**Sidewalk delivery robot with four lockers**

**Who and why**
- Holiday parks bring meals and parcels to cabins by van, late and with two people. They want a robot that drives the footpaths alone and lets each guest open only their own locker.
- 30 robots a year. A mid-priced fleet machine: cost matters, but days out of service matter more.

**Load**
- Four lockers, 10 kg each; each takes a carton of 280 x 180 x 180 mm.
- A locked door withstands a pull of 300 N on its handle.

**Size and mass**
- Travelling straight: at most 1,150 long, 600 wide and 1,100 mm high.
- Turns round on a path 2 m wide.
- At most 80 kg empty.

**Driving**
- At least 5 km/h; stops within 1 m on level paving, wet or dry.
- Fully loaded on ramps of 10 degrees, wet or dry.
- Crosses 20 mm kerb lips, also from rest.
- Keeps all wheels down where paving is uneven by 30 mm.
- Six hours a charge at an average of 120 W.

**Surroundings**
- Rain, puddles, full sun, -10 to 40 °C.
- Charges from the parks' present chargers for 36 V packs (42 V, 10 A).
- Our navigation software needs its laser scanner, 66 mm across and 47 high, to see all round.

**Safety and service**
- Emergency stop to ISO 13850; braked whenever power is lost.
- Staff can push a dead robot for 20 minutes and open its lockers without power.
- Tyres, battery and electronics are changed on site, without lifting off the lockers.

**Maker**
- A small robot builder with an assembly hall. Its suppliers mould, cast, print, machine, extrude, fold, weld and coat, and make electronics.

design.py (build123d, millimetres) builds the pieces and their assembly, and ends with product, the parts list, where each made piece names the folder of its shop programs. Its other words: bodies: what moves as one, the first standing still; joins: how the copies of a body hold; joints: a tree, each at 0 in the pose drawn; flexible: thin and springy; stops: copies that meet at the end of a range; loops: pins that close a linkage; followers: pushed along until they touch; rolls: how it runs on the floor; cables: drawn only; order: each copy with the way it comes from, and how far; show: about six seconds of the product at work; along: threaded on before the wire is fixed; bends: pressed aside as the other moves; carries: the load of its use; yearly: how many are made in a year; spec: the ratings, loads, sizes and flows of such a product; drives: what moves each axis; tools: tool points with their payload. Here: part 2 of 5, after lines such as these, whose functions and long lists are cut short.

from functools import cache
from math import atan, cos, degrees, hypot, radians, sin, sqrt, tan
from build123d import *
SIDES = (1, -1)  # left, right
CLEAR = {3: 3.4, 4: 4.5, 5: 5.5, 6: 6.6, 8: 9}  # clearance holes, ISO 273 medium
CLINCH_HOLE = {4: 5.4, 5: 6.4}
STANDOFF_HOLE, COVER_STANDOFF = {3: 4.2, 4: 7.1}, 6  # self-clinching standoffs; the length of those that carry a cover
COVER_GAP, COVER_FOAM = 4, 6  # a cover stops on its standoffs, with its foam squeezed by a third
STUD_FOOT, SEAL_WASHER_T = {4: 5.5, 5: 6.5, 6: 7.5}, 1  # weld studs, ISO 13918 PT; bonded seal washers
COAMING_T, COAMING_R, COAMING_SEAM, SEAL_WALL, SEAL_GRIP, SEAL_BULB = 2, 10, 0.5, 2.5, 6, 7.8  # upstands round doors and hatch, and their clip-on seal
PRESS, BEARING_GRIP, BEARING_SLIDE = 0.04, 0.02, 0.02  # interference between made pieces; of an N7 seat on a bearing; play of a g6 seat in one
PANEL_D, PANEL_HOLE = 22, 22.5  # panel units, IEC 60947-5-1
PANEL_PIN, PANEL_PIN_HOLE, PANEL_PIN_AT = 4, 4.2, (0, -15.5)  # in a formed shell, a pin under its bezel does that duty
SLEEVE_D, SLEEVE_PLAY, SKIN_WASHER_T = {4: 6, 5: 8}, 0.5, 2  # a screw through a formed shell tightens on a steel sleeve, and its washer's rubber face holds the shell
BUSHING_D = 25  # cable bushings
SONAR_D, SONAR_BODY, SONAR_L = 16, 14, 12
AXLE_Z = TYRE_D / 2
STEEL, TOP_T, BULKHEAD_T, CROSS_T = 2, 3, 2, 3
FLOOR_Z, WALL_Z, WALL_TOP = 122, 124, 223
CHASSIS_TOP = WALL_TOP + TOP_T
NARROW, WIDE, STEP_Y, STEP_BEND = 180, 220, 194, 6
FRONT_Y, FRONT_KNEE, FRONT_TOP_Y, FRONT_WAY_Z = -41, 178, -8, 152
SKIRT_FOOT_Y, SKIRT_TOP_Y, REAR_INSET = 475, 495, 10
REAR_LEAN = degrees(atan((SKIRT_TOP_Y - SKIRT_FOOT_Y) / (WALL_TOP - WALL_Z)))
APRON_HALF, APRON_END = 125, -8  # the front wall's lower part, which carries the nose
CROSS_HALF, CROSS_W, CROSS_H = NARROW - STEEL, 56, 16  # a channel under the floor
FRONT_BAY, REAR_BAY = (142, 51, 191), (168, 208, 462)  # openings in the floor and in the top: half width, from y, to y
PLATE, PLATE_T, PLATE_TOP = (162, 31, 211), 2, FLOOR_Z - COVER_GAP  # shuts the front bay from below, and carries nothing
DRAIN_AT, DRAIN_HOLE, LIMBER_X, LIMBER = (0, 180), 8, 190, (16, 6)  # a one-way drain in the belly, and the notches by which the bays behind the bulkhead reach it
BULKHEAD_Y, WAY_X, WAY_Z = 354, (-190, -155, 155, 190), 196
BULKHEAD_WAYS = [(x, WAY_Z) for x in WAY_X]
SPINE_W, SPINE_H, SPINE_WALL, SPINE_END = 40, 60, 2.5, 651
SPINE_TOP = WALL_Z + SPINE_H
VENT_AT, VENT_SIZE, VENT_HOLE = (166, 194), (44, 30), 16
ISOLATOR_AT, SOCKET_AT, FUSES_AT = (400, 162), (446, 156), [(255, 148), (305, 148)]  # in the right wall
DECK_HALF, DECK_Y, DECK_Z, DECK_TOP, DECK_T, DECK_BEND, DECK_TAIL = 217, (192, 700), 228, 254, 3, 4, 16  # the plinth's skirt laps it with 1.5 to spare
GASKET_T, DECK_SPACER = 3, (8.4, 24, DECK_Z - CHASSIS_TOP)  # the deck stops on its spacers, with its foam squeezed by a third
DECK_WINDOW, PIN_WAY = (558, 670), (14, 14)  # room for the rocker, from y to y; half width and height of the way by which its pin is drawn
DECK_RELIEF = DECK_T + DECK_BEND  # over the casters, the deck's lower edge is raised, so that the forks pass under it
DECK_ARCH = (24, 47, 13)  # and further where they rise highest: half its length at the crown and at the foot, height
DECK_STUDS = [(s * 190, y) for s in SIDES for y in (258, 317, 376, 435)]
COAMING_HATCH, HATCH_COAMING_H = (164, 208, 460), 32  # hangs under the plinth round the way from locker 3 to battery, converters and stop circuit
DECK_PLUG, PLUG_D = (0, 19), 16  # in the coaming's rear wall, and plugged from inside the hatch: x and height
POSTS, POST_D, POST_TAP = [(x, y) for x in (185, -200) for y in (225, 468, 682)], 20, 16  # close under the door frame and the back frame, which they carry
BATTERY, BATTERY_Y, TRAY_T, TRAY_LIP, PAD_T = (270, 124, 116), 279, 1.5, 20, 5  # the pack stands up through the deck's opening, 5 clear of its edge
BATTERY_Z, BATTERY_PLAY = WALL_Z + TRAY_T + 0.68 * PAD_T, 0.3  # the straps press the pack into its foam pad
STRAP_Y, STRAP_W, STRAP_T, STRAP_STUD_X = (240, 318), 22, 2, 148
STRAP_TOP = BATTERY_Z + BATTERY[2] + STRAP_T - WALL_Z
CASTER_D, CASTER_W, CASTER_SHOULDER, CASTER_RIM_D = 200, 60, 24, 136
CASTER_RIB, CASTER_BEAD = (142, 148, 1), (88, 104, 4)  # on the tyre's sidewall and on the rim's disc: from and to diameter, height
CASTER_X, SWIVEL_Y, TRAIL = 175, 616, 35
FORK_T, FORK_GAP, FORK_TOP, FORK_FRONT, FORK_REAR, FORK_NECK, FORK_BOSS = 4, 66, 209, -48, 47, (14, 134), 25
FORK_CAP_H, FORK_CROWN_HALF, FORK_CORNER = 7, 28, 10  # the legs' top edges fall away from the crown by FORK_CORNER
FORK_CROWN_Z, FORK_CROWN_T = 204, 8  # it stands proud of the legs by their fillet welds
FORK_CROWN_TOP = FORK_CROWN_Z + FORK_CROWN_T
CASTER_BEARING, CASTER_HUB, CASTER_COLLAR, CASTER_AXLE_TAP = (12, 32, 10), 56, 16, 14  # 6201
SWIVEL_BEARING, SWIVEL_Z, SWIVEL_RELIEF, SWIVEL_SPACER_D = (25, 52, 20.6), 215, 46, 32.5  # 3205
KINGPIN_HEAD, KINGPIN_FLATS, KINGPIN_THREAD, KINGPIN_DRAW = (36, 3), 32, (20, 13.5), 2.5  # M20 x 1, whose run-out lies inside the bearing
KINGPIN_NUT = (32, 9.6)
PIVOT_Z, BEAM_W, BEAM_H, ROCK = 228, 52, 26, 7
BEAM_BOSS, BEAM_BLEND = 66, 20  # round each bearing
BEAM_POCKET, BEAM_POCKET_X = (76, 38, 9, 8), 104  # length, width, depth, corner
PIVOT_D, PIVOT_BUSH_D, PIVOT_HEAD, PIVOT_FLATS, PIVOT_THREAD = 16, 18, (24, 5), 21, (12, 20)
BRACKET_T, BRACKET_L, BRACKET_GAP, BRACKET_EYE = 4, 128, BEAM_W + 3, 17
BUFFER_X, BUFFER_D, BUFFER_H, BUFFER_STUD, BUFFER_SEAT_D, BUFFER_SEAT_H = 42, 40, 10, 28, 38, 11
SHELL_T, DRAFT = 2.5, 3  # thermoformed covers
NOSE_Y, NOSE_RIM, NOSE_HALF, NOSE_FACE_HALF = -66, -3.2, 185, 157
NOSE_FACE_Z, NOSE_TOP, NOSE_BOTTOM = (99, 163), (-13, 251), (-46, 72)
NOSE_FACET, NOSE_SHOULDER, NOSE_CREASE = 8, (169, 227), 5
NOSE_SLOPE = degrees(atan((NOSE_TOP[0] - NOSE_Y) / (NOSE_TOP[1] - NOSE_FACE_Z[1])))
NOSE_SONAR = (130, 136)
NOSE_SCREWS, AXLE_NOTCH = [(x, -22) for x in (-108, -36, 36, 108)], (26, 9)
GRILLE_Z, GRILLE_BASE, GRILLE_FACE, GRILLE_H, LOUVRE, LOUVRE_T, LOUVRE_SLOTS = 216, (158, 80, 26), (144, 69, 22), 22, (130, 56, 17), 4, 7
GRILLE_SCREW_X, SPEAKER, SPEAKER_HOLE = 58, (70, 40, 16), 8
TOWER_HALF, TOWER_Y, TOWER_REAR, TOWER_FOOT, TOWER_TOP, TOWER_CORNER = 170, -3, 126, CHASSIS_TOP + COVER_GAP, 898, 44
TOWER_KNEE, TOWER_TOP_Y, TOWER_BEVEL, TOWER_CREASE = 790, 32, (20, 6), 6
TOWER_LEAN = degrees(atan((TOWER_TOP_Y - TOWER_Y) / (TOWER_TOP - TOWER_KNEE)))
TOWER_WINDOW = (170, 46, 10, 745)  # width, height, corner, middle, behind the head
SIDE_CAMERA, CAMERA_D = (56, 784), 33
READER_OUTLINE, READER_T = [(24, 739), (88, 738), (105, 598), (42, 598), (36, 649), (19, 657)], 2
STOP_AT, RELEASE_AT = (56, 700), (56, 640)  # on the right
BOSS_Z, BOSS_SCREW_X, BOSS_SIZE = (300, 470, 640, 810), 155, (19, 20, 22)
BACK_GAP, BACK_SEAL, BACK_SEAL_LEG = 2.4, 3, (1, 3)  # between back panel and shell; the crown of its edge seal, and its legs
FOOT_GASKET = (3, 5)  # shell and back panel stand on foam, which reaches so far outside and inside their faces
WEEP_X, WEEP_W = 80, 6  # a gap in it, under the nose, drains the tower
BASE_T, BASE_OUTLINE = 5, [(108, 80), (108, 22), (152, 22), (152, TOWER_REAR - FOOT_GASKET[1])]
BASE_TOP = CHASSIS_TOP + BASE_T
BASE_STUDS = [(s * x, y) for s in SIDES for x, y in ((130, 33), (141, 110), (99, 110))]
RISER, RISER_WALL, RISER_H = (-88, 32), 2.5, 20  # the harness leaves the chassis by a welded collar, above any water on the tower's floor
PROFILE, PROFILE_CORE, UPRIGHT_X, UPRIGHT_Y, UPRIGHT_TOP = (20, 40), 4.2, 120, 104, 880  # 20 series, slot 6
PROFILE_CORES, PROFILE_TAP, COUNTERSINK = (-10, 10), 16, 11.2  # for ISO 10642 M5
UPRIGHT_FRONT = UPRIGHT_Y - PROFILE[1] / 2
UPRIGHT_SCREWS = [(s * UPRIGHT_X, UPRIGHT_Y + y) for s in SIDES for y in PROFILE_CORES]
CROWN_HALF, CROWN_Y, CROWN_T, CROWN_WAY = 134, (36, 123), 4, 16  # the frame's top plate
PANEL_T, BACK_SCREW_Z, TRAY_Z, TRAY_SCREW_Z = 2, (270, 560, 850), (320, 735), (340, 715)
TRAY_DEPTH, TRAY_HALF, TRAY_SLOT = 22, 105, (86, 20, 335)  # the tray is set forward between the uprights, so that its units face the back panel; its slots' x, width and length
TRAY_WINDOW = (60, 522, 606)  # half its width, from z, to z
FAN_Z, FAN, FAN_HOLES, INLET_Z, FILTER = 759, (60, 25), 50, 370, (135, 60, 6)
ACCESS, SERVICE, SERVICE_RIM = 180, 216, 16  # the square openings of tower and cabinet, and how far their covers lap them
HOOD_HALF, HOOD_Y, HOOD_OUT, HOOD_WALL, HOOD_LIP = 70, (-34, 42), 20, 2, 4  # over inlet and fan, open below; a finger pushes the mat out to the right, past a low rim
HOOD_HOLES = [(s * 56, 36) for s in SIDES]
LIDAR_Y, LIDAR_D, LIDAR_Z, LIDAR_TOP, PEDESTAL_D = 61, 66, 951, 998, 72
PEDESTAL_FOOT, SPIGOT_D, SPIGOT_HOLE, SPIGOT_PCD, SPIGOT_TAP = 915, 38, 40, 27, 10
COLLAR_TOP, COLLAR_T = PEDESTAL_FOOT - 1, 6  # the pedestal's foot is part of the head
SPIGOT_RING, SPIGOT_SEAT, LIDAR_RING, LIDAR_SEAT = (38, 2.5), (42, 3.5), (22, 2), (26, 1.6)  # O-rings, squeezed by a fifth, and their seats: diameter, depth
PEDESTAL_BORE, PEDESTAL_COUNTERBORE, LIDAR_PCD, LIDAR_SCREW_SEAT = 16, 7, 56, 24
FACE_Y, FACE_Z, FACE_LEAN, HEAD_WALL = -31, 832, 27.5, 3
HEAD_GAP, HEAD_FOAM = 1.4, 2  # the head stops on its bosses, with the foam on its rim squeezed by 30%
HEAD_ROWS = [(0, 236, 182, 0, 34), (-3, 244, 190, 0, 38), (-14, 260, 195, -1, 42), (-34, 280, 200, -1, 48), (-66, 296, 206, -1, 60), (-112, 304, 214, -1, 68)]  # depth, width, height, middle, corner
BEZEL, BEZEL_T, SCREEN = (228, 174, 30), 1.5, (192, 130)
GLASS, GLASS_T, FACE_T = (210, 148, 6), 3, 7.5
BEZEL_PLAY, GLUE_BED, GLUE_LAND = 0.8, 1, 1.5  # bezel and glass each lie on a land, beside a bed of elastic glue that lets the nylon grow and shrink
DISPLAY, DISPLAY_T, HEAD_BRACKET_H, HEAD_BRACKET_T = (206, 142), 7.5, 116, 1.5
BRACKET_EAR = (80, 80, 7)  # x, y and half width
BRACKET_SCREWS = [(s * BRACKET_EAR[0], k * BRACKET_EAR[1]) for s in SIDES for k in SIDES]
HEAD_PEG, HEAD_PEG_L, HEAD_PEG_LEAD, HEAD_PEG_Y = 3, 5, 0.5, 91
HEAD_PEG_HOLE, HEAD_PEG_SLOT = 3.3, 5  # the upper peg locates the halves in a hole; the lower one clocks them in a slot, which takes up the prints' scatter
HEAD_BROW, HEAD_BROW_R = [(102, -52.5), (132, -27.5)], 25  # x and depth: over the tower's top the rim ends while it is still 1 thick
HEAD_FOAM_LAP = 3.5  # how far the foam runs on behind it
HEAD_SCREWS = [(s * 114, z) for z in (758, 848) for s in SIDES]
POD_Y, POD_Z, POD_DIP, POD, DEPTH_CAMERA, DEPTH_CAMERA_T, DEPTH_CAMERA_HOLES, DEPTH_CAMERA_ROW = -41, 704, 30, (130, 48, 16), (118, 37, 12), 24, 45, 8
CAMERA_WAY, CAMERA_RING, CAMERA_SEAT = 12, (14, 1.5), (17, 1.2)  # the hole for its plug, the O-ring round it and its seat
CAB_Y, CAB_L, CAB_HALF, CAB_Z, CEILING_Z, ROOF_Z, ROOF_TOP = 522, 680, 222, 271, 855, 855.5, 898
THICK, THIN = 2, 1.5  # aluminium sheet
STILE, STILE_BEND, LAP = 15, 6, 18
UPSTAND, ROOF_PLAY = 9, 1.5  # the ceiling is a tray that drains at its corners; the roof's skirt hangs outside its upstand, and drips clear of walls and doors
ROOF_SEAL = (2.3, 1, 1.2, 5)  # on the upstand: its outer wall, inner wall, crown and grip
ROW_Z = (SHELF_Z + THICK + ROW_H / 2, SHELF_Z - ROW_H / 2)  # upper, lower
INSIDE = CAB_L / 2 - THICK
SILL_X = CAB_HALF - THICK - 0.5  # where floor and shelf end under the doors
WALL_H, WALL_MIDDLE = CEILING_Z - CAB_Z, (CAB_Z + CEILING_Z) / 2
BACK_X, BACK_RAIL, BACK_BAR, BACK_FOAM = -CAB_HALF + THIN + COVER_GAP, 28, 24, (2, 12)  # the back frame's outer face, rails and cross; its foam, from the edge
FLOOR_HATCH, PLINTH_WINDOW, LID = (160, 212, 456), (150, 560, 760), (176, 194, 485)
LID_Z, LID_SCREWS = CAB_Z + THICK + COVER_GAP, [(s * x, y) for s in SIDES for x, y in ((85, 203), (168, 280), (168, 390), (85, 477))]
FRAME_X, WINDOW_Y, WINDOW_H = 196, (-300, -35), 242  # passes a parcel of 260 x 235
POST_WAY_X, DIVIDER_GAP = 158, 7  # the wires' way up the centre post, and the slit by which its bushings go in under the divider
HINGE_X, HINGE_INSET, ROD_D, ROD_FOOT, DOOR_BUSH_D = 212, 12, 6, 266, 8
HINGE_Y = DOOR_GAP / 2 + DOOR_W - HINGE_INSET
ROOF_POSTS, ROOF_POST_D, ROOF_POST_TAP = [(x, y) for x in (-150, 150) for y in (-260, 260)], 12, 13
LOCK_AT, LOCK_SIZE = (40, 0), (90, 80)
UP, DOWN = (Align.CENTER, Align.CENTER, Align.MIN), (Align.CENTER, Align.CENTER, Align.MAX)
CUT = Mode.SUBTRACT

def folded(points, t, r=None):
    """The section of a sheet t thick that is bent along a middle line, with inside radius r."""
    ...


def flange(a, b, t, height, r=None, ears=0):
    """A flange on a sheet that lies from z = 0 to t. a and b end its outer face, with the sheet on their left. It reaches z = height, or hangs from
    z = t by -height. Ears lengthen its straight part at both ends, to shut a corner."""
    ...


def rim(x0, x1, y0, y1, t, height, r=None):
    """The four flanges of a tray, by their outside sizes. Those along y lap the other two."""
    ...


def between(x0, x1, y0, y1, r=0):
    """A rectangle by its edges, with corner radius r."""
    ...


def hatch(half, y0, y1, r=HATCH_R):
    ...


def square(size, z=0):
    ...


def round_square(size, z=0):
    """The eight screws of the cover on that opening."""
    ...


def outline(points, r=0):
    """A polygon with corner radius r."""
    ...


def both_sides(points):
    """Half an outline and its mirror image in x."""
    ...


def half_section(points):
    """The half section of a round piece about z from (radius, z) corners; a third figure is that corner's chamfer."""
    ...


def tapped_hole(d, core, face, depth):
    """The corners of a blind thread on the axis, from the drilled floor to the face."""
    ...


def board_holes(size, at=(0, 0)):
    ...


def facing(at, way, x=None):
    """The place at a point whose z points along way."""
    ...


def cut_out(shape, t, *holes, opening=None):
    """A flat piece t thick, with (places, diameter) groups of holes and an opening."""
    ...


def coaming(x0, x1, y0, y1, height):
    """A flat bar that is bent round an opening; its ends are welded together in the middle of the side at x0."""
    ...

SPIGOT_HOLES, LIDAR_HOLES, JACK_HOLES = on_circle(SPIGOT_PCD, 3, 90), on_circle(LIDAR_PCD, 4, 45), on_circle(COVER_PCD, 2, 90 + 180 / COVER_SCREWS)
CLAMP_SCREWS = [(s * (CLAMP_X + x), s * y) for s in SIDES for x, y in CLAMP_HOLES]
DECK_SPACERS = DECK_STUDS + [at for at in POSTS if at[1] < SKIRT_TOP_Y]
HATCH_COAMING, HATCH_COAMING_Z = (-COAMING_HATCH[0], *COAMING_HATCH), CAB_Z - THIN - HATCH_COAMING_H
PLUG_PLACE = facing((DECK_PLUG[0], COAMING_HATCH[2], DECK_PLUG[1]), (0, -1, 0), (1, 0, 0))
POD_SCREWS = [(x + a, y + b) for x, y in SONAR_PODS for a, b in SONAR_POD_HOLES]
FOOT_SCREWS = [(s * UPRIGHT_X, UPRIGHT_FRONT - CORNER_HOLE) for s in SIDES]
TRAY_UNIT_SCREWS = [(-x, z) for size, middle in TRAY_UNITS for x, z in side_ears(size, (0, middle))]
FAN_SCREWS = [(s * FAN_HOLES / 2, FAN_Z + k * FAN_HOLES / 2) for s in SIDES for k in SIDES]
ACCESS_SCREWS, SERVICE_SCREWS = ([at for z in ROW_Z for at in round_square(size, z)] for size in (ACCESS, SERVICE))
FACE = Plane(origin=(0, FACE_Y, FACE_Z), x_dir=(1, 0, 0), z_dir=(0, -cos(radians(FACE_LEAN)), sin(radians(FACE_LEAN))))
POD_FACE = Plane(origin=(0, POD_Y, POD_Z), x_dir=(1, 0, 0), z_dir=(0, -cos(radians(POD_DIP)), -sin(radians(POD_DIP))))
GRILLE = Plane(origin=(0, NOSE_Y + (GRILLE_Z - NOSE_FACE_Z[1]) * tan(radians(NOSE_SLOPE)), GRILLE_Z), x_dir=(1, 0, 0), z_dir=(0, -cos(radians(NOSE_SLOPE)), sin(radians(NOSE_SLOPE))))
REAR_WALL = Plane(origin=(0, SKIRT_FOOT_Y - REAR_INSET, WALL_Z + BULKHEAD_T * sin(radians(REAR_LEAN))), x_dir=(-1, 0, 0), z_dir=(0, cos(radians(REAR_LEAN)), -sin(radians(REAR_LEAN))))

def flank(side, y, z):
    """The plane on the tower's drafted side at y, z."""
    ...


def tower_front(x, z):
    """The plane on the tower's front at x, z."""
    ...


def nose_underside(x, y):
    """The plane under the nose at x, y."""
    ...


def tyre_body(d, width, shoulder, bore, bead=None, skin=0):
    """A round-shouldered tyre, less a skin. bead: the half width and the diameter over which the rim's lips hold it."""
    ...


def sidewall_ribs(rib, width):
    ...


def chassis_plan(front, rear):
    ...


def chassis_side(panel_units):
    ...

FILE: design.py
def make_right_side():
    with BuildPart() as side:
        add(mirror(chassis_side([ISOLATOR_AT, SOCKET_AT, *FUSES_AT]), Plane.YZ, mode=Mode.PRIVATE))
    return side.part


def make_front_wall():
    y = FRONT_Y + STEEL / 2
    foot = lambda at: (at, nose_underside(0, at).origin.Z + (SHELL_T + STEEL / 2) / cos(radians(DRAFT)))
    with BuildPart() as wall:
        extrude(Plane.YZ * folded([foot(APRON_END), foot(y), (y, FRONT_KNEE), (FRONT_TOP_Y + 1.5, WALL_TOP - 0.7)], STEEL), NARROW - STEEL, both=True)
        with BuildSketch(Plane.XZ):
            for side in SIDES:
                add(between(*sorted((side * APRON_HALF, side * NARROW)), 0, FLOOR_Z - 4))
        extrude(amount=-FRONT_Y, mode=CUT)
        with Locations(facing((0, y, FRONT_WAY_Z), (0, 1, 0))):
            Cylinder(BUSHING_D / 2, 2 * STEEL, mode=CUT)
        with Locations([nose_underside(*at) for at in NOSE_SCREWS]):
            Cylinder(CLINCH_HOLE[5] / 2, 8, align=DOWN, mode=CUT)
    return wall.part


def make_rear_wall():
    height = (WALL_TOP - REAR_WALL.origin.Z) / cos(radians(REAR_LEAN))
    with BuildPart() as wall:
        with BuildSketch():
            add(between(STEEL - WIDE, WIDE - STEEL, 0, height))
            add(between(-SPINE_W / 2 - 0.2, SPINE_W / 2 + 0.2, -SPINE_H, SPINE_H / cos(radians(REAR_LEAN)) + 0.1, 2 * SPINE_WALL), mode=CUT)
        extrude(amount=BULKHEAD_T)
    return wall.part


def make_bulkhead():
    with BuildPart() as wall:
        with BuildSketch():
            add(between(STEEL - WIDE, WIDE - STEEL, WALL_Z, WALL_TOP))
            with Locations(BULKHEAD_WAYS):
                Circle(BUSHING_D / 2, mode=CUT)
            with Locations([(s * LIMBER_X, WALL_Z) for s in SIDES]):
                RectangleRounded(LIMBER[0], 2 * LIMBER[1], 3, mode=CUT)
        extrude(amount=BULKHEAD_T)
    return wall.part


def make_chassis_top():
    return cut_out(chassis_plan(FRONT_TOP_Y, SKIRT_TOP_Y), TOP_T, ([RISER], BUSHING_D), opening=hatch(*REAR_BAY))


def make_riser_collar():
    with BuildPart() as collar:
        Cylinder(BUSHING_D / 2 + RISER_WALL, RISER_H, align=UP)
        Hole(BUSHING_D / 2)
    return collar.part


def make_drain_valve():
    """A duckbill that hangs from the plate's upper face."""
    with BuildPart() as valve:
        revolve(half_section([(0, 0.6), (DRAIN_HOLE / 2 + 2, 0.6), (DRAIN_HOLE / 2 + 2, 0), (DRAIN_HOLE / 2 + 0.2, 0), (DRAIN_HOLE / 2 + 0.2, -PLATE_T - 1), (2.5, -PLATE_T - 6), (0, -PLATE_T - 6)]), Axis.Z)
        with Locations((0, 0, 0.6)):
            Cone(0.5, 2.5, PLATE_T + 6, align=DOWN, mode=CUT)
        Box(4, 0.2, 20, mode=CUT)
    return valve.part


def make_crossmember():
    leg = (CROSS_W - CROSS_T) / 2
    with BuildPart() as member:
        extrude(Plane.YZ * folded(both_sides([(-leg, -CROSS_H), (-leg, -CROSS_T / 2)]), CROSS_T), CROSS_HALF, both=True)
        with Locations(CLAMP_SCREWS):
            Hole(CLEAR[8] / 2)
    return member.part


def make_spine():
    with BuildPart() as spine:
        with BuildSketch(Plane.XZ):
            RectangleRounded(SPINE_W, SPINE_H, 2 * SPINE_WALL)
            RectangleRounded(SPINE_W - 2 * SPINE_WALL, SPINE_H - 2 * SPINE_WALL, SPINE_WALL, mode=CUT)
        extrude(amount=BULKHEAD_Y + BULKHEAD_T - SPINE_END)
    return spine.part


def make_pivot_bracket():
    leg, eye, root = (BRACKET_GAP + BRACKET_T) / 2, PIVOT_Z - SPINE_TOP, 4 * BRACKET_T
    with BuildPart() as bracket:
        extrude(Plane.YZ * folded([(-leg, eye + BRACKET_EYE), (-leg, BRACKET_T / 2), (leg, BRACKET_T / 2), (leg, eye + BRACKET_EYE)], BRACKET_T), BRACKET_L / 2, both=True)
        with BuildSketch(Plane.XZ):
            add(outline(both_sides([(BRACKET_L / 2, 0), (BRACKET_L / 2, root + 6), (BRACKET_EYE, eye + BRACKET_EYE)])))
            with Locations((0, eye)):
                Circle(PIVOT_D / 2, mode=CUT)
        extrude(amount=BRACKET_GAP, both=True, mode=Mode.INTERSECT)
        with Locations([(s * BUFFER_X, 0) for s in SIDES]):
            Hole(CLEAR[8] / 2)
    return bracket.part


def make_battery_tray():
    wall = BATTERY[1] / 2 + BATTERY_PLAY + TRAY_T / 2
    with BuildPart() as tray:
        extrude(Plane.YZ * folded([(-wall, TRAY_LIP), (-wall, TRAY_T / 2), (wall, TRAY_T / 2), (wall, TRAY_LIP)], TRAY_T), BATTERY[0] / 2 - 2, both=True)
        with BuildSketch():
            with GridLocations(124, 0, 2, 1):
                RectangleRounded(84, 76, 10)
        extrude(amount=TRAY_T, mode=CUT)
    return tray.part


def make_battery_pad():
    with BuildPart() as pad:
        with BuildSketch():
            RectangleRounded(BATTERY[0] - 6, BATTERY[1] - 4, 4)
        extrude(amount=PAD_T)
    return pad.part


def make_battery_strap():
    leg, top, toe = BATTERY[0] / 2 + BATTERY_PLAY + STRAP_T / 2, STRAP_TOP - STRAP_T / 2, STRAP_STUD_X + 9
    with BuildPart() as strap:
        extrude(Plane.XZ * folded(both_sides([(-toe, STRAP_T / 2), (-leg, STRAP_T / 2), (-leg, top)]), STRAP_T), STRAP_W / 2, both=True)
        with Locations([(s * STRAP_STUD_X, 0) for s in SIDES]):
            Hole((STUD_FOOT[4] + 1) / 2)
    return strap.part


def make_deck_gasket():
    return cut_out(hatch(DECK_HALF - 7, DECK_Y[0] + 7, SKIRT_TOP_Y - 4, 5), GASKET_T, (DECK_SPACERS, DECK_SPACER[1] + 0.6), opening=hatch(*REAR_BAY))


def make_deck():
    """A tray that ends in front of the rocker; its side flanges run on over the casters as arms."""
    bend, height, (front, rear), (start, end) = DECK_T + DECK_BEND, DECK_TOP - DECK_Z, DECK_Y, DECK_WINDOW
    crown, foot, arch = DECK_ARCH
    with BuildPart() as deck:
        with BuildSketch():
            add(between(bend - DECK_HALF, DECK_HALF - bend, front + bend, start))
            add(hatch(*FLOOR_HATCH), mode=CUT)
            with Locations(DECK_STUDS):
                Circle((STUD_FOOT[6] + 0.5) / 2, mode=CUT)
        extrude(amount=DECK_T)
        add(rim(-DECK_HALF, DECK_HALF, front, start + bend, DECK_T, height, DECK_BEND)[:3])
        for x in (-DECK_HALF, DECK_HALF - DECK_T):
            extrude(Plane.YZ.offset(x) * outline([(start, DECK_RELIEF), (SWIVEL_Y - foot, DECK_RELIEF), (SWIVEL_Y - crown, arch), (SWIVEL_Y + crown, arch), (end - DECK_RELIEF, DECK_RELIEF), (end, 0), (rear, 0),
                                                  (rear + DECK_TAIL, height - 3), (rear + DECK_TAIL, height), (start, height)]), DECK_T)
    return deck.part


def make_deck_tail():
    """An angle that is welded between the deck's arms, and carries the rear posts."""
    half, rear = DECK_HALF - DECK_T, DECK_Y[1] - DECK_T / 2
    with BuildPart() as tail:
        extrude(Plane.YZ * folded([(DECK_WINDOW[1], DECK_T / 2), (rear, DECK_T / 2), (rear, DECK_TOP - DECK_Z)], DECK_T, DECK_BEND), half, both=True)
        extrude(between(-PIN_WAY[0], PIN_WAY[0], DECK_WINDOW[1], DECK_Y[1]), PIN_WAY[1], mode=CUT)
    return tail.part


def make_hatch_coaming():
    with BuildPart() as upstand:
        add(coaming(*HATCH_COAMING, HATCH_COAMING_H))
        with Locations(PLUG_PLACE):
            Cylinder((PLUG_D + 0.5) / 2, 3 * COAMING_T, mode=CUT)
    return upstand.part


def make_cabinet_post():
    height = CAB_Z - THIN - DECK_Z - DECK_T
    with BuildPart() as post:
        revolve(half_section([(0, 0), (POST_D / 2, 0), (POST_D / 2, height, 0.5), *tapped_hole(8, 6.8, height, -POST_TAP)[::-1]]), Axis.Z)
    return post.part


def make_vent_cover():
    with BuildPart() as cover:
        with BuildSketch():
            RectangleRounded(*VENT_SIZE, 2)
        extrude(amount=5)
        with BuildSketch():
            add(between(-VENT_HOLE / 2, VENT_HOLE / 2, -VENT_SIZE[1] / 2, VENT_HOLE / 2))
        extrude(amount=1.2, mode=CUT)
    return cover.part


# Rocker and casters

def make_rocker_beam():
    seat, width = SWIVEL_BEARING[1] - PRESS, SWIVEL_BEARING[2]
    length, across, depth, corner = BEAM_POCKET
    with BuildPart() as beam:
        with BuildSketch(Plane.XY.offset(-BEAM_H / 2)) as plan:
            Rectangle(2 * CASTER_X, BEAM_W)
            with GridLocations(2 * CASTER_X, 0, 2, 1):
                Circle(BEAM_BOSS / 2)
            fillet(plan.vertices().filter_by(lambda corner: abs(corner.X) < CASTER_X), BEAM_BLEND)
        extrude(amount=BEAM_H)
        with BuildSketch(Plane.XY.offset(-BEAM_H / 2)):
            with GridLocations(2 * BEAM_POCKET_X, 0, 2, 1):
                RectangleRounded(length, across, corner)
        extrude(amount=depth, mode=CUT)
        with Locations([(s * CASTER_X, 0, -BEAM_H / 2) for s in SIDES]):
            Cylinder(seat / 2, SWIVEL_Z + width - PIVOT_Z + BEAM_H / 2, align=UP, mode=CUT)
            Cone(seat / 2 + 0.5, seat / 2, 0.5, align=UP, mode=CUT)
            Hole(SWIVEL_RELIEF / 2)
        Cylinder(PIVOT_BUSH_D / 2, 2 * BEAM_W, rotation=(90, 0, 0), mode=CUT)
    return beam.part


def shoulder_pin(head, d, length, thread):
    """A pin that stands on the underside of its head at z = 0, and ends in a thread: size, length."""
    r, end = thread[0] / 2, length + thread[1]
    with BuildPart() as pin:
        revolve(half_section([(0, -head[1]), (head[0] / 2, -head[1], 0.5), (head[0] / 2, 0), (d / 2, 0), (d / 2, length, 0.5), (r, length), (r, end, 1), (0, end)]), Axis.Z)
    return pin.part


def with_flats(pin, head, across):
    with BuildPart() as flatted:
        add(pin)
        with Locations([(0, s * (across + head[0]) / 2, 0) for s in SIDES]):
            Box(head[0], head[0], head[1], align=DOWN, mode=CUT)
    return flatted.part


PIVOT_L = BRACKET_GAP + 2 * BRACKET_T - 0.2
KINGPIN_L = SWIVEL_Z + SWIVEL_BEARING[2] - KINGPIN_DRAW - FORK_CROWN_Z


def make_pivot_pin():
    return with_flats(shoulder_pin(PIVOT_HEAD, PIVOT_D - 0.06, PIVOT_L, PIVOT_THREAD), PIVOT_HEAD, PIVOT_FLATS)


def make_kingpin():
    return with_flats(shoulder_pin(KINGPIN_HEAD, SWIVEL_BEARING[0] - 0.02, KINGPIN_L, KINGPIN_THREAD), KINGPIN_HEAD, KINGPIN_FLATS)


def make_kingpin_nut():
    d, height = KINGPIN_NUT
    with BuildPart() as locknut:
        revolve(half_section([(KINGPIN_THREAD[0] / 2, 0), (d / 2, 0, 0.5), (d / 2, height, 2), (KINGPIN_THREAD[0] / 2, height)]), Axis.Z)
        with PolarLocations(d / 2, 4, 45):
            Box(4, 4, height, align=UP, mode=CUT)
    return locknut.part


def make_swivel_spacer():
    with BuildPart() as spacer:
        Cylinder(SWIVEL_SPACER_D / 2, SWIVEL_Z - FORK_CROWN_TOP, align=UP)
        Hole(SWIVEL_BEARING[0] / 2 + 0.2)
    return spacer.part


def make_wheel_spacer():
    bore, length = CASTER_BEARING[0] + 0.2, (FORK_GAP - CASTER_HUB) / 2
    with BuildPart() as spacer:
        revolve(half_section([(bore / 2, 0), (17 / 2, 0), (17 / 2, length, 0.3), (bore / 2, length)]), Axis.Z)
    return spacer.part


def make_fork_leg():
    """Its x is the robot's y."""
    hub = CASTER_D / 2
    with BuildPart() as leg:
        with BuildSketch() as plate:
            add(outline([(-FORK_CROWN_HALF, FORK_TOP), (FORK_FRONT, FORK_TOP - FORK_CORNER), (FORK_FRONT, FORK_TOP - FORK_CORNER - FORK_T), FORK_NECK, (TRAIL - FORK_BOSS / 2, hub), (FORK_REAR, hub),
                         (FORK_REAR, FORK_TOP - FORK_CORNER), (FORK_CROWN_HALF, FORK_TOP)]))
            fillet(plate.vertices().group_by(Axis.Y)[-2], FORK_T)
            with Locations((TRAIL, hub)):
                Circle(FORK_BOSS)
                Circle(CLEAR[6] / 2, mode=CUT)
        extrude(amount=FORK_T)
    return leg.part


def make_fork_crown():
    with BuildPart() as crown:
        with BuildSketch():
            add(between(-FORK_GAP / 2, FORK_GAP / 2, -FORK_CROWN_HALF, FORK_CROWN_HALF))
            Circle(SWIVEL_BEARING[0] / 2 + 0.2, mode=CUT)
        extrude(amount=FORK_CROWN_T)
    return crown.part


def make_fork_cap():
    with BuildPart() as cap:
        with BuildSketch(Plane.XZ):
            with BuildLine():
                Polyline((0, FORK_CAP_H), (0, 0), (FORK_BOSS - 0.5, 0), (FORK_BOSS - 0.5, 1.2))
                TangentArc((0, FORK_CAP_H), (FORK_BOSS - 0.5, 1.2), tangent=(1, 0))
            make_face()
        revolve(axis=Axis.Z)
        Cylinder(6, 4, align=UP, mode=CUT)
    return cap.part


def make_caster_axle():
    bore, _, width = CASTER_BEARING
    seat, shoulder, end = (bore - 0.02) / 2, CASTER_HUB / 2 - width, FORK_GAP / 2 - 0.2
    half = [*tapped_hole(6, 5, end, -CASTER_AXLE_TAP), (seat, end, 0.5), (seat, shoulder), (CASTER_COLLAR / 2, shoulder, 0.3)]
    with BuildPart() as axle:
        revolve(half_section(half + [(p[0], -p[1], *p[2:]) for p in half[::-1]]), Axis.Z)
    return axle.part


def make_caster_rim():
    seat, width = CASTER_BEARING[1] - 2 * PRESS, CASTER_BEARING[2]
    r, hub = CASTER_RIM_D / 2, CASTER_HUB / 2
    disc, (inner, outer, bead) = hub - 7, CASTER_BEAD
    half = [(13, hub - width), (seat / 2, hub - width), (seat / 2, hub), (24, hub, 1), (28, disc), (inner / 2, disc), (inner / 2, disc + bead, 2.5), (outer / 2, disc + bead, 2.5), (outer / 2, disc),
            (r - 12, disc), (r - 7, hub), (r, hub, 1)]
    with BuildPart() as wheel:
        revolve(half_section(half + [(p[0], -p[1], *p[2:]) for p in half[::-1]]), Axis.Z)
    return wheel.part

def make_caster_tyre():
    with BuildPart() as tyre:
        add(tyre_body(CASTER_D, CASTER_W, CASTER_SHOULDER, CASTER_RIM_D))
        add(sidewall_ribs(CASTER_RIB, CASTER_W))
    return tyre.part


def make_buffer_seat():
    with BuildPart() as seat:
        revolve(half_section([(CLEAR[8] / 2, 0), (BUFFER_SEAT_D / 2, 0), (BUFFER_SEAT_D / 2, BUFFER_SEAT_H, 0.3), (CLEAR[8] / 2, BUFFER_SEAT_H)]), Axis.Z)
    return seat.part


def make_buffer():
    with BuildPart() as buffer:
        Cylinder(BUFFER_D / 2, BUFFER_H, align=UP)
        Cylinder(8 / 2, BUFFER_STUD, align=DOWN)
    return buffer.part


# Nose

def nose_room():
    """The room inside the nose: a block with facets, drafted toward the front, which runs on past the rim."""
    def through(a, b, c=None):
        a, b = Vector(a), Vector(b)
        return a, (b - a).cross(Vector(c) - a if c else Vector(1, 0, 0)).normalized()

    def drafted(a, b):
        """The facet that meets the rim from a to b (x, z)."""
        out = Vector(b[1] - a[1], 0, a[0] - b[0]).normalized()
        return Vector(a[0], NOSE_RIM, a[1]), out * cos(radians(DRAFT)) + Vector(0, -sin(radians(DRAFT)), 0)

    low, high = NOSE_FACE_Z
    rise = lambda y: (NOSE_RIM - y) * tan(radians(DRAFT))
    top, bottom, corner = NOSE_TOP[1] + rise(NOSE_TOP[0]), NOSE_BOTTOM[1] - rise(NOSE_BOTTOM[0]), NOSE_HALF - 2
    on_slope = (corner, NOSE_Y + (NOSE_SHOULDER[1] - high) * tan(radians(NOSE_SLOPE)), NOSE_SHOULDER[1])
    edge = [(NOSE_FACE_HALF, bottom), (NOSE_HALF, low), (NOSE_HALF, NOSE_SHOULDER[1]), (NOSE_SHOULDER[0], top)]
    middle = [through((0, NOSE_Y, low), (0, NOSE_Y, high)), through((0, NOSE_Y, high), (0, *NOSE_TOP)), through((0, *NOSE_BOTTOM), (0, NOSE_Y, low)), drafted((1, top), (0, top)), drafted((0, bottom), (1, bottom))]
    left = [*(drafted(a, b) for a, b in zip(edge, edge[1:])), through((NOSE_FACE_HALF, NOSE_Y, high), (NOSE_FACE_HALF, NOSE_Y, low), (corner, NOSE_Y + NOSE_FACET, high)),
            through((NOSE_FACE_HALF, NOSE_Y, high), (corner, NOSE_Y + NOSE_FACET, high), on_slope)]
    right = [(Vector(-p.X, p.Y, p.Z), Vector(-n.X, n.Y, n.Z)) for p, n in left]
    inside = Vector(0, NOSE_RIM, AXLE_Z)
    with BuildPart() as room:
        with Locations((0, NOSE_RIM + 15, high)):
            Box(500, 200, 300, align=(Align.CENTER, Align.MAX, Align.CENTER))
        for at, normal in middle + left + right:
            inward = normal if normal.dot(inside - at) > 0 else -normal
            split(bisect_by=Plane(origin=at + inward * SHELL_T, z_dir=inward))
        fillet([edge for edge in room.edges() if edge.center().Y < NOSE_RIM + 14], NOSE_CREASE - SHELL_T)
    return room.part


def make_nose():
    room = nose_room()
    with BuildPart() as nose:
        add(room)
        offset(amount=SHELL_T, kind=Kind.ARC)
        add(room, mode=CUT)
        split(bisect_by=Plane.XZ.offset(-NOSE_RIM))
        with Locations((0, NOSE_RIM, AXLE_Z)):
            Box(3 * NOSE_HALF, 2 * AXLE_NOTCH[1], AXLE_NOTCH[0], mode=CUT)
        for places, d in nose_holes():
            with Locations(places):
                Cylinder(d / 2, 4 * SHELL_T, mode=CUT)
    return nose.part


def nose_holes():
    return [([facing((s * NOSE_SONAR[0], NOSE_Y, NOSE_SONAR[1]), (0, -1, 0)) for s in SIDES], SONAR_BODY + 0.5), ([nose_underside(*at).location for at in NOSE_SCREWS], SLEEVE_D[5] + SLEEVE_PLAY),
            ([GRILLE.location * Pos(s * GRILLE_SCREW_X, 0) for s in SIDES], SLEEVE_D[4] + SLEEVE_PLAY), ([GRILLE.location], SPEAKER_HOLE)]


def make_grille_rim():
    with BuildPart() as pod:
        for z, size in ((0, GRILLE_BASE), (GRILLE_H, GRILLE_FACE)):
            with BuildSketch(Plane.XY.offset(z)):
                RectangleRounded(*size)
        loft(ruled=True)
        fillet(pod.edges().group_by(Axis.Z)[-1], 4)
        with BuildSketch(Plane.XY.offset(GRILLE_H)):
            RectangleRounded(*LOUVRE)
        extrude(amount=-LOUVRE_T, mode=CUT)
        with BuildSketch():
            RectangleRounded(SPEAKER[0] + 32, SPEAKER[1] + 8, 6)
        extrude(amount=GRILLE_H, mode=CUT)
        with Locations([(s * GRILLE_SCREW_X, 0) for s in SIDES]):
            Cylinder(5 / 2, 9, align=UP, mode=CUT)
    return pod.part


def make_louvre():
    width, height, corner = LOUVRE
    with BuildPart() as louvre:
        with BuildSketch():
            RectangleRounded(width - 0.6, height - 0.6, corner - 0.3)
        extrude(amount=LOUVRE_T)
        with BuildSketch():
            with GridLocations(0, (height - 1) / LOUVRE_SLOTS, 1, LOUVRE_SLOTS):
                Rectangle(width, 3.6)
            RectangleRounded(width - 4, height - 4, corner - 2, mode=Mode.INTERSECT)
        extrude(amount=LOUVRE_T, mode=CUT)
    return louvre.part


# Tower

def tower_outline(y, inset, foot):
    """The tower's section at y, on Plane.XZ."""
    inset += (TOWER_REAR - y) * tan(radians(DRAFT))
    face = between(inset - TOWER_HALF, TOWER_HALF - inset, foot, TOWER_TOP - inset)
    return face.fillet_2d(TOWER_CORNER - inset, face.vertices().group_by(Axis.Y)[-1])


@cache
def tower_body(inset=0, past=0):
    """The tower as a solid, less a skin of inset, run on by past at its open foot and back."""
    foot, rear, lean = CHASSIS_TOP - past, TOWER_REAR + past, tan(radians(TOWER_LEAN))
    along, across = TOWER_BEVEL
    shrink = 1 - inset * (along + across - hypot(along, across)) / (along * across)
    front, knee = TOWER_Y + inset, TOWER_KNEE - inset * tan(radians(TOWER_LEAN / 2))
    with BuildPart() as body:
        loft([Plane.XZ.offset(-y) * tower_outline(y, inset, foot) for y in (rear, TOWER_Y - 1)], ruled=True)
        with BuildSketch(Plane.YZ) as profile:
            add(outline([(front, foot), (rear, foot), (rear, TOWER_TOP + 5), (front + (TOWER_TOP + 5 - knee) * lean, TOWER_TOP + 5), (front, knee)]))
            fillet(profile.vertices().sort_by_distance((front, knee))[0], 120 - inset)
        extrude(amount=2 * TOWER_HALF, both=True, mode=Mode.INTERSECT)
        face = body.faces().sort_by(Axis.Y)[0]
        chamfer(face.edges().sort_by(Axis.X)[-1], across * shrink, along * shrink, reference=face)
        fillet([edge for edge in body.edges() if edge.bounding_box().min.Z < foot + 1 and edge.length > 400 and edge.center().Y < TOWER_REAR / 2], TOWER_CREASE - inset)
    return body.part


def tower_holes():
    top = Plane(origin=(0, LIDAR_Y, TOWER_TOP - (TOWER_REAR - LIDAR_Y) * tan(radians(DRAFT))))
    return [([flank(1, *SIDE_CAMERA), *(flank(-1, *at) for at in (SIDE_CAMERA, STOP_AT, RELEASE_AT))], PANEL_HOLE), ([flank(-1, *RELEASE_AT).location * Pos(PANEL_PIN_AT)], PANEL_PIN_HOLE),
            ([tower_front(*at) for at in HEAD_SCREWS], SLEEVE_D[4] + SLEEVE_PLAY), ([top], SPIGOT_HOLE)]


def make_tower_shell():
    width, height, corner, z = TOWER_WINDOW
    with BuildPart() as shell:
        add(tower_body())
        add(tower_body(SHELL_T, 15), mode=CUT)
        split(bisect_by=Plane.XY.offset(TOWER_FOOT))
        with BuildSketch(tower_front(0, z)):
            RectangleRounded(width, height, corner)
        extrude(amount=-2 * SHELL_T, mode=CUT)
        for places, d in tower_holes():
            with Locations(places):
                Cylinder(d / 2, 5 * SHELL_T, mode=CUT)
    return shell.part


def make_foot_gasket():
    (outside, inside), (along, across) = FOOT_GASKET, TOWER_BEVEL
    half = lambda y: flank(1, y, 0).origin.X
    foot = outline(both_sides([(half(TOWER_Y) - across, TOWER_Y), (half(TOWER_Y + along), TOWER_Y + along), (TOWER_HALF, TOWER_REAR)]))
    with BuildPart() as gasket:
        with BuildSketch():
            offset(foot, outside)
            offset(foot, -inside, kind=Kind.INTERSECTION, mode=CUT)
            with Locations((WEEP_X, TOWER_Y)):
                Rectangle(WEEP_W, 4 * inside, mode=CUT)
        extrude(amount=COVER_FOAM)
    return gasket.part


def make_shell_boss():
    width, length, height = BOSS_SIZE
    wall = lambda y: TOWER_HALF - SHELL_T / cos(radians(DRAFT)) - (PANEL_T + y) * tan(radians(DRAFT)) - BOSS_SCREW_X
    step, relief = wall(0) - BACK_GAP - BACK_SEAL_LEG[1] - 1, BACK_SEAL_LEG[0] + 0.5  # clears the edge seal
    with BuildPart() as boss:
        with BuildSketch(Plane.XZ):
            add(outline([(wall(0) - width, 0), (step, 0), (step, -relief), (wall(relief), -relief), (wall(length), -length), (step, -length), (wall(0) - width, -0.6 * length)]))
        extrude(amount=height / 2, both=True)
        Cylinder(5 / 2, 9, align=DOWN, mode=CUT)
    return boss.part


def make_reader_panel():
    y, z = READER_OUTLINE[0]
    with BuildPart() as panel:
        extrude(outline([(a - y, b - z) for a, b in READER_OUTLINE], 9), READER_T)
    return panel.part


def make_tower_base():
    with BuildPart() as base:
        add(cut_out(outline(both_sides(BASE_OUTLINE), 3), BASE_T, (BASE_STUDS, STUD_FOOT[6] + 1), (FOOT_SCREWS, 4)))
        with Locations([Pos(*at) * Rot(180, 0, 0) for at in UPRIGHT_SCREWS]):
            CounterSinkHole(CLEAR[5] / 2, COUNTERSINK / 2, counter_sink_angle=90)
    return base.part


def profile_section():
    """20 x 40 with six slots and two cores."""
    slot = outline(both_sides([(3.1, 0.1), (3.1, -1.8), (5.5, -1.8), (5.5, -3.3), (2.7, -6.1)]))
    places = [Pos(0, s * PROFILE[1] / 2) * Rot(0, 0, 90 - s * 90) for s in SIDES] + [Pos(s * PROFILE[0] / 2, y) * Rot(0, 0, -s * 90) for s in SIDES for y in PROFILE_CORES]
    with BuildSketch() as section:
        RectangleRounded(*PROFILE, 1.5)
        add([place * slot for place in places], mode=CUT)
        add(outline(both_sides([(2.7, -6), (6.2, -2.5), (8.2, -2.5), (8.2, 2.5), (6.2, 2.5), (2.7, 6)])), mode=CUT)
        with Locations([(0, y) for y in PROFILE_CORES]):
            Circle(PROFILE_CORE / 2, mode=CUT)
    return section.sketch


def make_upright():
    length = UPRIGHT_TOP - BASE_TOP
    with BuildPart() as upright:
        extrude(profile_section(), length)
        with Locations([(0, y, z) for y in PROFILE_CORES for z in (0, length)]):
            Cylinder(5 / 2, 2 * PROFILE_TAP, mode=CUT)
    return upright.part


def make_tower_top():
    with BuildPart() as top:
        with BuildSketch():
            add(outline(both_sides([(40, CROWN_Y[0]), (CROWN_HALF, UPRIGHT_FRONT - 4), (CROWN_HALF, CROWN_Y[1])]), 3))
            for holes, d in ((UPRIGHT_SCREWS, CLEAR[5]), ([(x, LIDAR_Y + y) for x, y in SPIGOT_HOLES], CLEAR[4]), ([(0, LIDAR_Y)], CROWN_WAY)):
                with Locations(holes):
                    Circle(d / 2, mode=CUT)
        extrude(amount=CROWN_T)
    return top.part


def make_equipment_tray():
    """A top hat that stands on the uprights' front faces, which are y = 0."""
    half, web, (slot_x, slot_w, slot_l) = UPRIGHT_X + PROFILE[0] / 2, -TRAY_DEPTH - PANEL_T / 2, TRAY_SLOT
    with BuildPart() as tray:
        extrude(Pos(0, 0, TRAY_Z[0]) * folded(both_sides([(-half, -PANEL_T / 2), (-TRAY_HALF, -PANEL_T / 2), (-TRAY_HALF, web)]), PANEL_T), TRAY_Z[1] - TRAY_Z[0], dir=(0, 0, 1))
        with BuildSketch(Plane.XZ):
            with Locations([(s * slot_x, sum(TRAY_Z) / 2) for s in SIDES]):
                SlotOverall(slot_l, slot_w, rotation=90)
            add(hatch(*TRAY_WINDOW))
            for holes, d in ((TRAY_UNIT_SCREWS, CLINCH_HOLE[4]), ([(s * UPRIGHT_X, z) for s in SIDES for z in TRAY_SCREW_Z], CLEAR[4])):
                with Locations(holes):
                    Circle(d / 2)
        extrude(amount=TRAY_DEPTH + PANEL_T, mode=CUT)
    return tray.part


def make_vent_hood():
    (low, high), (_, mat_h, mat_t), inside = HOOD_Y, FILTER, HOOD_HALF - HOOD_WALL
    with BuildPart() as hood:
        extrude(Plane.YZ * outline([(low, 0), (high, 0), (high, HOOD_OUT / 2 + 1), (mat_h / 2, HOOD_OUT), (low, HOOD_OUT)]), HOOD_HALF, both=True)
        with BuildSketch():
            Rectangle(2 * inside, mat_h)
        extrude(amount=mat_t - 0.5, mode=CUT)
        extrude(between(inside, HOOD_HALF, -mat_h / 2, mat_h / 2), mat_t - 2, mode=CUT)
        with BuildSketch(Plane.XY.offset(mat_t - 0.5)):
            add(between(HOOD_LIP - inside, inside - HOOD_LIP, low, mat_h / 2 - HOOD_WALL))
        extrude(amount=HOOD_OUT - HOOD_WALL - mat_t + 0.5, mode=CUT)
        with Locations(HOOD_HOLES):
            Cylinder(5 / 2, 9, align=UP, mode=CUT)
    return hood.part


def make_tower_back():
    screws = [(s * UPRIGHT_X, z) for s in SIDES for z in BACK_SCREW_Z] + [(s * BOSS_SCREW_X, z) for s in SIDES for z in BOSS_Z]
    return cut_out(tower_outline(TOWER_REAR - PANEL_T, SHELL_T + BACK_GAP, TOWER_FOOT), PANEL_T, (screws, CLEAR[4]), (ACCESS_SCREWS, STANDOFF_HOLE[4]), opening=[square(ACCESS, z) for z in ROW_Z])


def access_panel(middle, vent, slot_l, screws=()):
    """The cover of an opening in the tower's back, with its slots at the height vent."""
    with BuildPart() as panel:
        with BuildSketch():
            add(square(ACCESS + 2 * SERVICE_RIM, middle))
            with Locations([*round_square(ACCESS, middle), *((x, vent + z) for x, z in HOOD_HOLES), *screws]):
                Circle(CLEAR[4] / 2, mode=CUT)
            with Locations((0, vent)), GridLocations(0, 8, 1, 6):
                SlotOverall(slot_l, 4, mode=CUT)
        extrude(amount=THIN)
    return panel.part


def make_fan_panel():
    return access_panel(ROW_Z[0], FAN_Z, 40, FAN_SCREWS)


def make_inlet_panel():
    return access_panel(ROW_Z[1], INLET_Z, 120)


def square_gasket(size):
    return cut_out(square(size + 2 * SERVICE_RIM), COVER_FOAM, (round_square(size), STANDOFF_HOLE[4] + 0.4), opening=square(size))


def make_access_gasket():
    return square_gasket(ACCESS)


def make_tower_seal():
    thick, deep = BACK_SEAL_LEG
    section = lambda inset: tower_outline(TOWER_REAR - PANEL_T, SHELL_T + BACK_GAP + inset, TOWER_FOOT)
    with BuildPart() as seal:
        with BuildSketch(Plane.XY.offset(-thick)):
            add(section(-BACK_SEAL))
            add(section(deep), mode=CUT)
        extrude(amount=PANEL_T + 2 * thick)
        extrude(section(0), PANEL_T, dir=(0, 0, 1), mode=CUT)
    return seal.part


def make_pedestal():
    foot, shoulder, top = UPRIGHT_TOP + CROWN_T - LIDAR_Z, PEDESTAL_FOOT - LIDAR_Z, 0
    with BuildPart() as pedestal:
        revolve(half_section([(PEDESTAL_BORE / 2, foot), (SPIGOT_D / 2, foot, 1), (SPIGOT_D / 2, shoulder), (PEDESTAL_D / 2, shoulder, 0.5), (PEDESTAL_D / 2, top, 1),
                              (LIDAR_SEAT[0] / 2, top), (LIDAR_SEAT[0] / 2, top - LIDAR_SEAT[1]), (PEDESTAL_BORE / 2, top - LIDAR_SEAT[1])]), Axis.Z)
        with Locations([(x, y, foot) for x, y in SPIGOT_HOLES]):
            Cylinder(4 / 2, SPIGOT_TAP, align=UP, mode=CUT)
            Cylinder(3.3 / 2, SPIGOT_TAP + 3, align=UP, mode=CUT)
        with Locations([(x, y, -LIDAR_SCREW_SEAT) for x, y in LIDAR_HOLES]):
            Hole(CLEAR[3] / 2)
            Cylinder(PEDESTAL_COUNTERBORE / 2, -LIDAR_SCREW_SEAT - shoulder, align=DOWN, mode=CUT)
    return pedestal.part


def make_lidar():
    r, top = LIDAR_D / 2, LIDAR_TOP - LIDAR_Z
    with BuildPart() as lidar:
        revolve(half_section([(0, 0), (r, 0), (r, 11), (r - 1, 11), (r - 1, top - 9), (r, top - 9), (r, top, 2.5), (0, top)]), Axis.Z)
        with Locations(LIDAR_HOLES):
            Cylinder(3 / 2, 8, align=UP, mode=CUT)
    return lidar.part


# Head

def head_body(wall=0):
    section = lambda depth, width, height, middle, corner: Pos(0, middle, depth) * between(wall - width / 2, width / 2 - wall, wall - height / 2, height / 2 - wall, corner - wall)
    with BuildPart() as body:
        loft([section(*row) for row in HEAD_ROWS[1:]])
        if wall:
            split(bisect_by=Plane.XY.offset(-FACE_T * wall / HEAD_WALL), keep=Keep.BOTTOM)
        else:
            loft([section(*row) for row in HEAD_ROWS[:2]], ruled=True)
    return body.part


SEEN = FACE.location.inverse()  # the robot, from the face
COLLAR = SEEN * Pos(0, LIDAR_Y, COLLAR_TOP)


def off_tower(gap):
    return SEEN * Pos(0, -gap, gap) * tower_body()


@cache
def head_wall(lap=0):
    """The hollow head and the pedestal's foot, before they are trimmed to the tower; its brow runs on by lap."""
    with BuildPart() as wall:
        add(head_body())
        with BuildSketch(Plane.XZ) as behind:
            add(Pos(0, -lap) * outline(both_sides([*HEAD_BROW, (HEAD_BROW[-1][0], 2 * HEAD_ROWS[-1][0])])))
            fillet(behind.vertices().group_by(Axis.Y)[1], HEAD_BROW_R)
        extrude(amount=-HEAD_ROWS[-1][2], mode=CUT)
        with Locations(COLLAR):
            Cylinder(PEDESTAL_D / 2, 24, align=DOWN)
        add(head_body(HEAD_WALL), mode=CUT)
        with Locations(COLLAR * Pos(0, 0, -COLLAR_T)):
            Cylinder(PEDESTAL_D / 2 - HEAD_WALL, 24, align=DOWN, mode=CUT)
    return wall.part


def make_head_seal():
    with BuildPart() as seal:
        add(head_wall(HEAD_FOAM_LAP))
        add(off_tower(HEAD_FOAM), mode=Mode.INTERSECT)
        add(off_tower(0), mode=CUT)
    return seal.part


@cache
def whole_head():
    skin, chin, seats = head_body(HEAD_WALL / 2), Plane(SEEN * POD_FACE.location), [SEEN * tower_front(*at).location for at in HEAD_SCREWS]
    with BuildPart() as bosses:
        with Locations(seats):
            Cylinder(6, 80, align=UP)
        add(skin, mode=Mode.INTERSECT)
        with Locations([(x, y, 1 - FACE_T) for x, y in BRACKET_SCREWS]):
            Cylinder(5, DISPLAY_T + 1, align=DOWN)
    with BuildPart() as pod:
        with BuildSketch(chin):
            RectangleRounded(*POD)
        extrude(amount=-DEPTH_CAMERA_T - HEAD_WALL)
        fillet(pod.faces().sort_by(Axis(chin.origin, chin.z_dir))[-1].edges(), 3)
    with BuildPart() as head:
        add(head_wall())
        add(off_tower(HEAD_GAP), mode=CUT)
        add([bosses.part, pod.part])
        with Locations(COLLAR):
            Cylinder(SPIGOT_D / 2 + 0.4, 2 * COLLAR_T, align=DOWN, mode=CUT)
            Cylinder(SPIGOT_SEAT[0] / 2, SPIGOT_SEAT[1], align=DOWN, mode=CUT)
        rebates = [((BEZEL[0] + 2 * BEZEL_PLAY, BEZEL[1] + 2 * BEZEL_PLAY, BEZEL[2] + BEZEL_PLAY), BEZEL_T), ((GLASS[0] + 2, GLASS[1] + 2, GLASS[2]), BEZEL_T + GLASS_T), ((SCREEN[0] + 4, SCREEN[1] + 4, 2), FACE_T + 1)]
        for size, depth in rebates:
            with BuildSketch():
                RectangleRounded(*size)
            extrude(amount=-depth, mode=CUT)
        for (size, depth), ((width, height, corner), _) in zip(rebates, rebates[1:]):
            with BuildSketch(Plane.XY.offset(-depth)):
                RectangleRounded(*size)
                RectangleRounded(width + 2 * GLUE_LAND, height + 2 * GLUE_LAND, corner + GLUE_LAND, mode=CUT)
            extrude(amount=-GLUE_BED, mode=CUT)
        with BuildSketch(chin):
            RectangleRounded(DEPTH_CAMERA[0] + 0.8, DEPTH_CAMERA[1] + 0.8, DEPTH_CAMERA[2])
        extrude(amount=-DEPTH_CAMERA_T, mode=CUT)
        for xs, d in (((-DEPTH_CAMERA_HOLES / 2, DEPTH_CAMERA_HOLES / 2), CLEAR[3]), ((0,), CAMERA_WAY)):
            with Locations([chin.location * Pos(x, DEPTH_CAMERA_ROW, -DEPTH_CAMERA_T) for x in xs]):
                Cylinder(d / 2, 3 * HEAD_WALL, mode=CUT)
        with Locations(chin.location * Pos(0, DEPTH_CAMERA_ROW, -DEPTH_CAMERA_T)):
            Cylinder(CAMERA_SEAT[0] / 2, CAMERA_SEAT[1], align=DOWN, mode=CUT)
        with Locations(seats):
            Cylinder(5 / 2, 9, align=UP, mode=CUT)
        with Locations([(x, y, -FACE_T - DISPLAY_T) for x, y in BRACKET_SCREWS]):
            Cylinder(4 / 2, 6.5, align=UP, mode=CUT)
    return head.part


def head_half(side):
    # The head is wider than the powder bed: two halves on pegs are bonded, filled and painted as one
    upper, lower = (facing((0, s * HEAD_PEG_Y, -(BEZEL_T + FACE_T) / 2), (-1, 0, 0), (0, 1, 0)) for s in SIDES)
    with BuildPart() as half:
        add(whole_head())
        split(bisect_by=Plane.YZ, keep=Keep.TOP if side > 0 else Keep.BOTTOM)
        if side > 0:
            with Locations(upper, lower):
                Cylinder(HEAD_PEG / 2, HEAD_PEG_L, align=UP)
            chamfer(half.edges().group_by(Axis.X)[0], HEAD_PEG_LEAD)
        else:
            with Locations(upper):
                Cylinder(HEAD_PEG_HOLE / 2, HEAD_PEG_L + 1, align=UP, mode=CUT)
            with BuildSketch(lower):
                SlotOverall(HEAD_PEG_SLOT, HEAD_PEG_HOLE)
            extrude(amount=HEAD_PEG_L + 1, mode=CUT)
    return half.part


def make_left_head():
    return head_half(1)


def make_right_head():
    return head_half(-1)


def make_bezel():
    with BuildPart() as bezel:
        with BuildSketch():
            RectangleRounded(*BEZEL)
            RectangleRounded(*SCREEN, 2, mode=CUT)
        extrude(amount=BEZEL_T)
    return bezel.part


def make_face_glass():
    with BuildPart() as glass:
        with BuildSketch():
            RectangleRounded(*GLASS)
        extrude(amount=GLASS_T)
    return glass.part


def make_head_bracket():
    x, y, ear = BRACKET_EAR
    with BuildPart() as bracket:
        with BuildSketch():
            add(outline(both_sides([(x - ear, -HEAD_BRACKET_H / 2), (x - ear, -y - ear), (x + ear, -y - ear), (x + ear, y + ear), (x - ear, y + ear), (x - ear, HEAD_BRACKET_H / 2)]), 3))
            RectangleRounded(2 * x - 30, HEAD_BRACKET_H - 30, 8, mode=CUT)
            with Locations(BRACKET_SCREWS):
                Circle(CLEAR[3] / 2, mode=CUT)
        extrude(amount=HEAD_BRACKET_T)
    return bracket.part


def make_display():
    with BuildPart() as display:
        Box(*DISPLAY, DISPLAY_T, align=DOWN)
        Box(SCREEN[0] + 3, SCREEN[1] + 3, 2, align=UP)
        with Locations((0, -14, -DISPLAY_T)):
            Box(90, 44, 8, align=DOWN)
    return display.part


def make_depth_camera():
    with BuildPart() as camera:
        with BuildSketch():
            RectangleRounded(*DEPTH_CAMERA)
        extrude(amount=-DEPTH_CAMERA_T)
        with Locations([(s * 38, 0) for s in SIDES]):
            Cylinder(13, 3, mode=CUT)
            with Locations((0, 0, -1.5)):
                Cone(8, 5, 1.2, align=UP)
                with PolarLocations(10.5, 4, 45):  # the screws of each lens
                    Cylinder(1.5, 1, align=UP)
        with Locations([(s * DEPTH_CAMERA_HOLES / 2, DEPTH_CAMERA_ROW, -DEPTH_CAMERA_T) for s in SIDES]):
            Cylinder(3 / 2, 7, align=UP, mode=CUT)
    return camera.part


# Cabinet: its pieces are built about its middle in y

PLATE_WAYS = [([(HINGE_X, s * HINGE_Y) for s in SIDES], ROD_D + 0.4), ([(POST_WAY_X, 0)], BUSHING_D)]  # for the hinge rods and the wires


def make_end_wall():
    y, front = CAB_L / 2 - THICK / 2, CAB_HALF - THICK / 2
    with BuildPart() as wall:
        extrude(folded([(front, CAB_L / 2 - STILE), (front, y), (-CAB_HALF, y)], THICK, STILE_BEND), WALL_H / 2, both=True)
    return wall.part


def make_service_wall():
    """The end wall behind the tower, with its two hatches."""
    with BuildPart() as wall:
        add(mirror(make_end_wall(), Plane.XZ, mode=Mode.PRIVATE))
        with BuildSketch(Plane.XZ), Locations((0, -WALL_MIDDLE)):
            add([square(SERVICE, z) for z in ROW_Z])
            with Locations(SERVICE_SCREWS):
                Circle(STANDOFF_HOLE[4] / 2)
        extrude(amount=CAB_L, mode=CUT)
    return wall.part


def make_service_lid():
    return cut_out(square(SERVICE + 2 * SERVICE_RIM), THIN, (round_square(SERVICE), CLEAR[4]))


def make_service_gasket():
    return square_gasket(SERVICE)


def cabinet_plate(lap):
    """Floor and shelf: a plate with a flange at each end wall."""
    back, end = BACK_X + THICK, INSIDE - 2 * THICK
    with BuildPart() as plate:
        add(cut_out(between(back, SILL_X, -end, end), THICK, *PLATE_WAYS))
        add([flange((back + 1, -INSIDE), (FRAME_X - THICK - 1, -INSIDE), THICK, lap), flange((FRAME_X - THICK - 1, INSIDE), (back + 1, INSIDE), THICK, lap)])
    return plate.part


def make_cabinet_floor():
    with BuildPart() as floor:
        add(cabinet_plate(LAP))
        with BuildSketch(Pos(0, -CAB_Y)):
            add(hatch(*FLOOR_HATCH))
            for places, d in ((POSTS, CLEAR[8]), (LID_SCREWS, STANDOFF_HOLE[4]), (POD_SCREWS, CLEAR[4])):
                with Locations(places):
                    Circle(d / 2)
        extrude(amount=THICK, mode=CUT)
    return floor.part


def make_hatch_lid():
    return cut_out(hatch(*LID), THICK, (LID_SCREWS, CLEAR[4]))


def make_hatch_gasket():
    return cut_out(hatch(*LID), COVER_FOAM, (LID_SCREWS, STANDOFF_HOLE[4] + 0.4), opening=hatch(*FLOOR_HATCH))


def make_shelf():
    return cabinet_plate(-LAP)


def make_ceiling():
    bend = 2 * THIN
    with BuildPart() as ceiling:
        add(cut_out(between(bend - CAB_HALF, CAB_HALF - bend, bend - CAB_L / 2, CAB_L / 2 - bend), THIN, *PLATE_WAYS, (ROOF_POSTS, CLEAR[5]), (board_holes(LOCK_SIZE, LOCK_AT), STANDOFF_HOLE[3])))
        add(rim(-CAB_HALF, CAB_HALF, -CAB_L / 2, CAB_L / 2, THIN, UPSTAND))
    return ceiling.part


def make_roof_seal():
    """The upstand's edge is z = 0. The roof's skirt slides down over the chamfer, and squeezes the sponge by a third."""
    outer, inner, crown, grip = ROOF_SEAL
    grown = lambda by: between(-CAB_HALF - by, CAB_HALF + by, -CAB_L / 2 - by, CAB_L / 2 + by)
    with BuildPart() as seal:
        with BuildSketch(Plane.XY.offset(-grip)):
            add(grown(outer))
            add(grown(-THIN - inner), mode=CUT)
        extrude(amount=grip + crown)
        chamfer(seal.faces().sort_by(Axis.Z)[-1].outer_wire().edges(), ROOF_PLAY)
        with BuildSketch():
            add(grown(0))
            add(grown(-THIN), mode=CUT)
        extrude(amount=-grip, mode=CUT)
    return seal.part
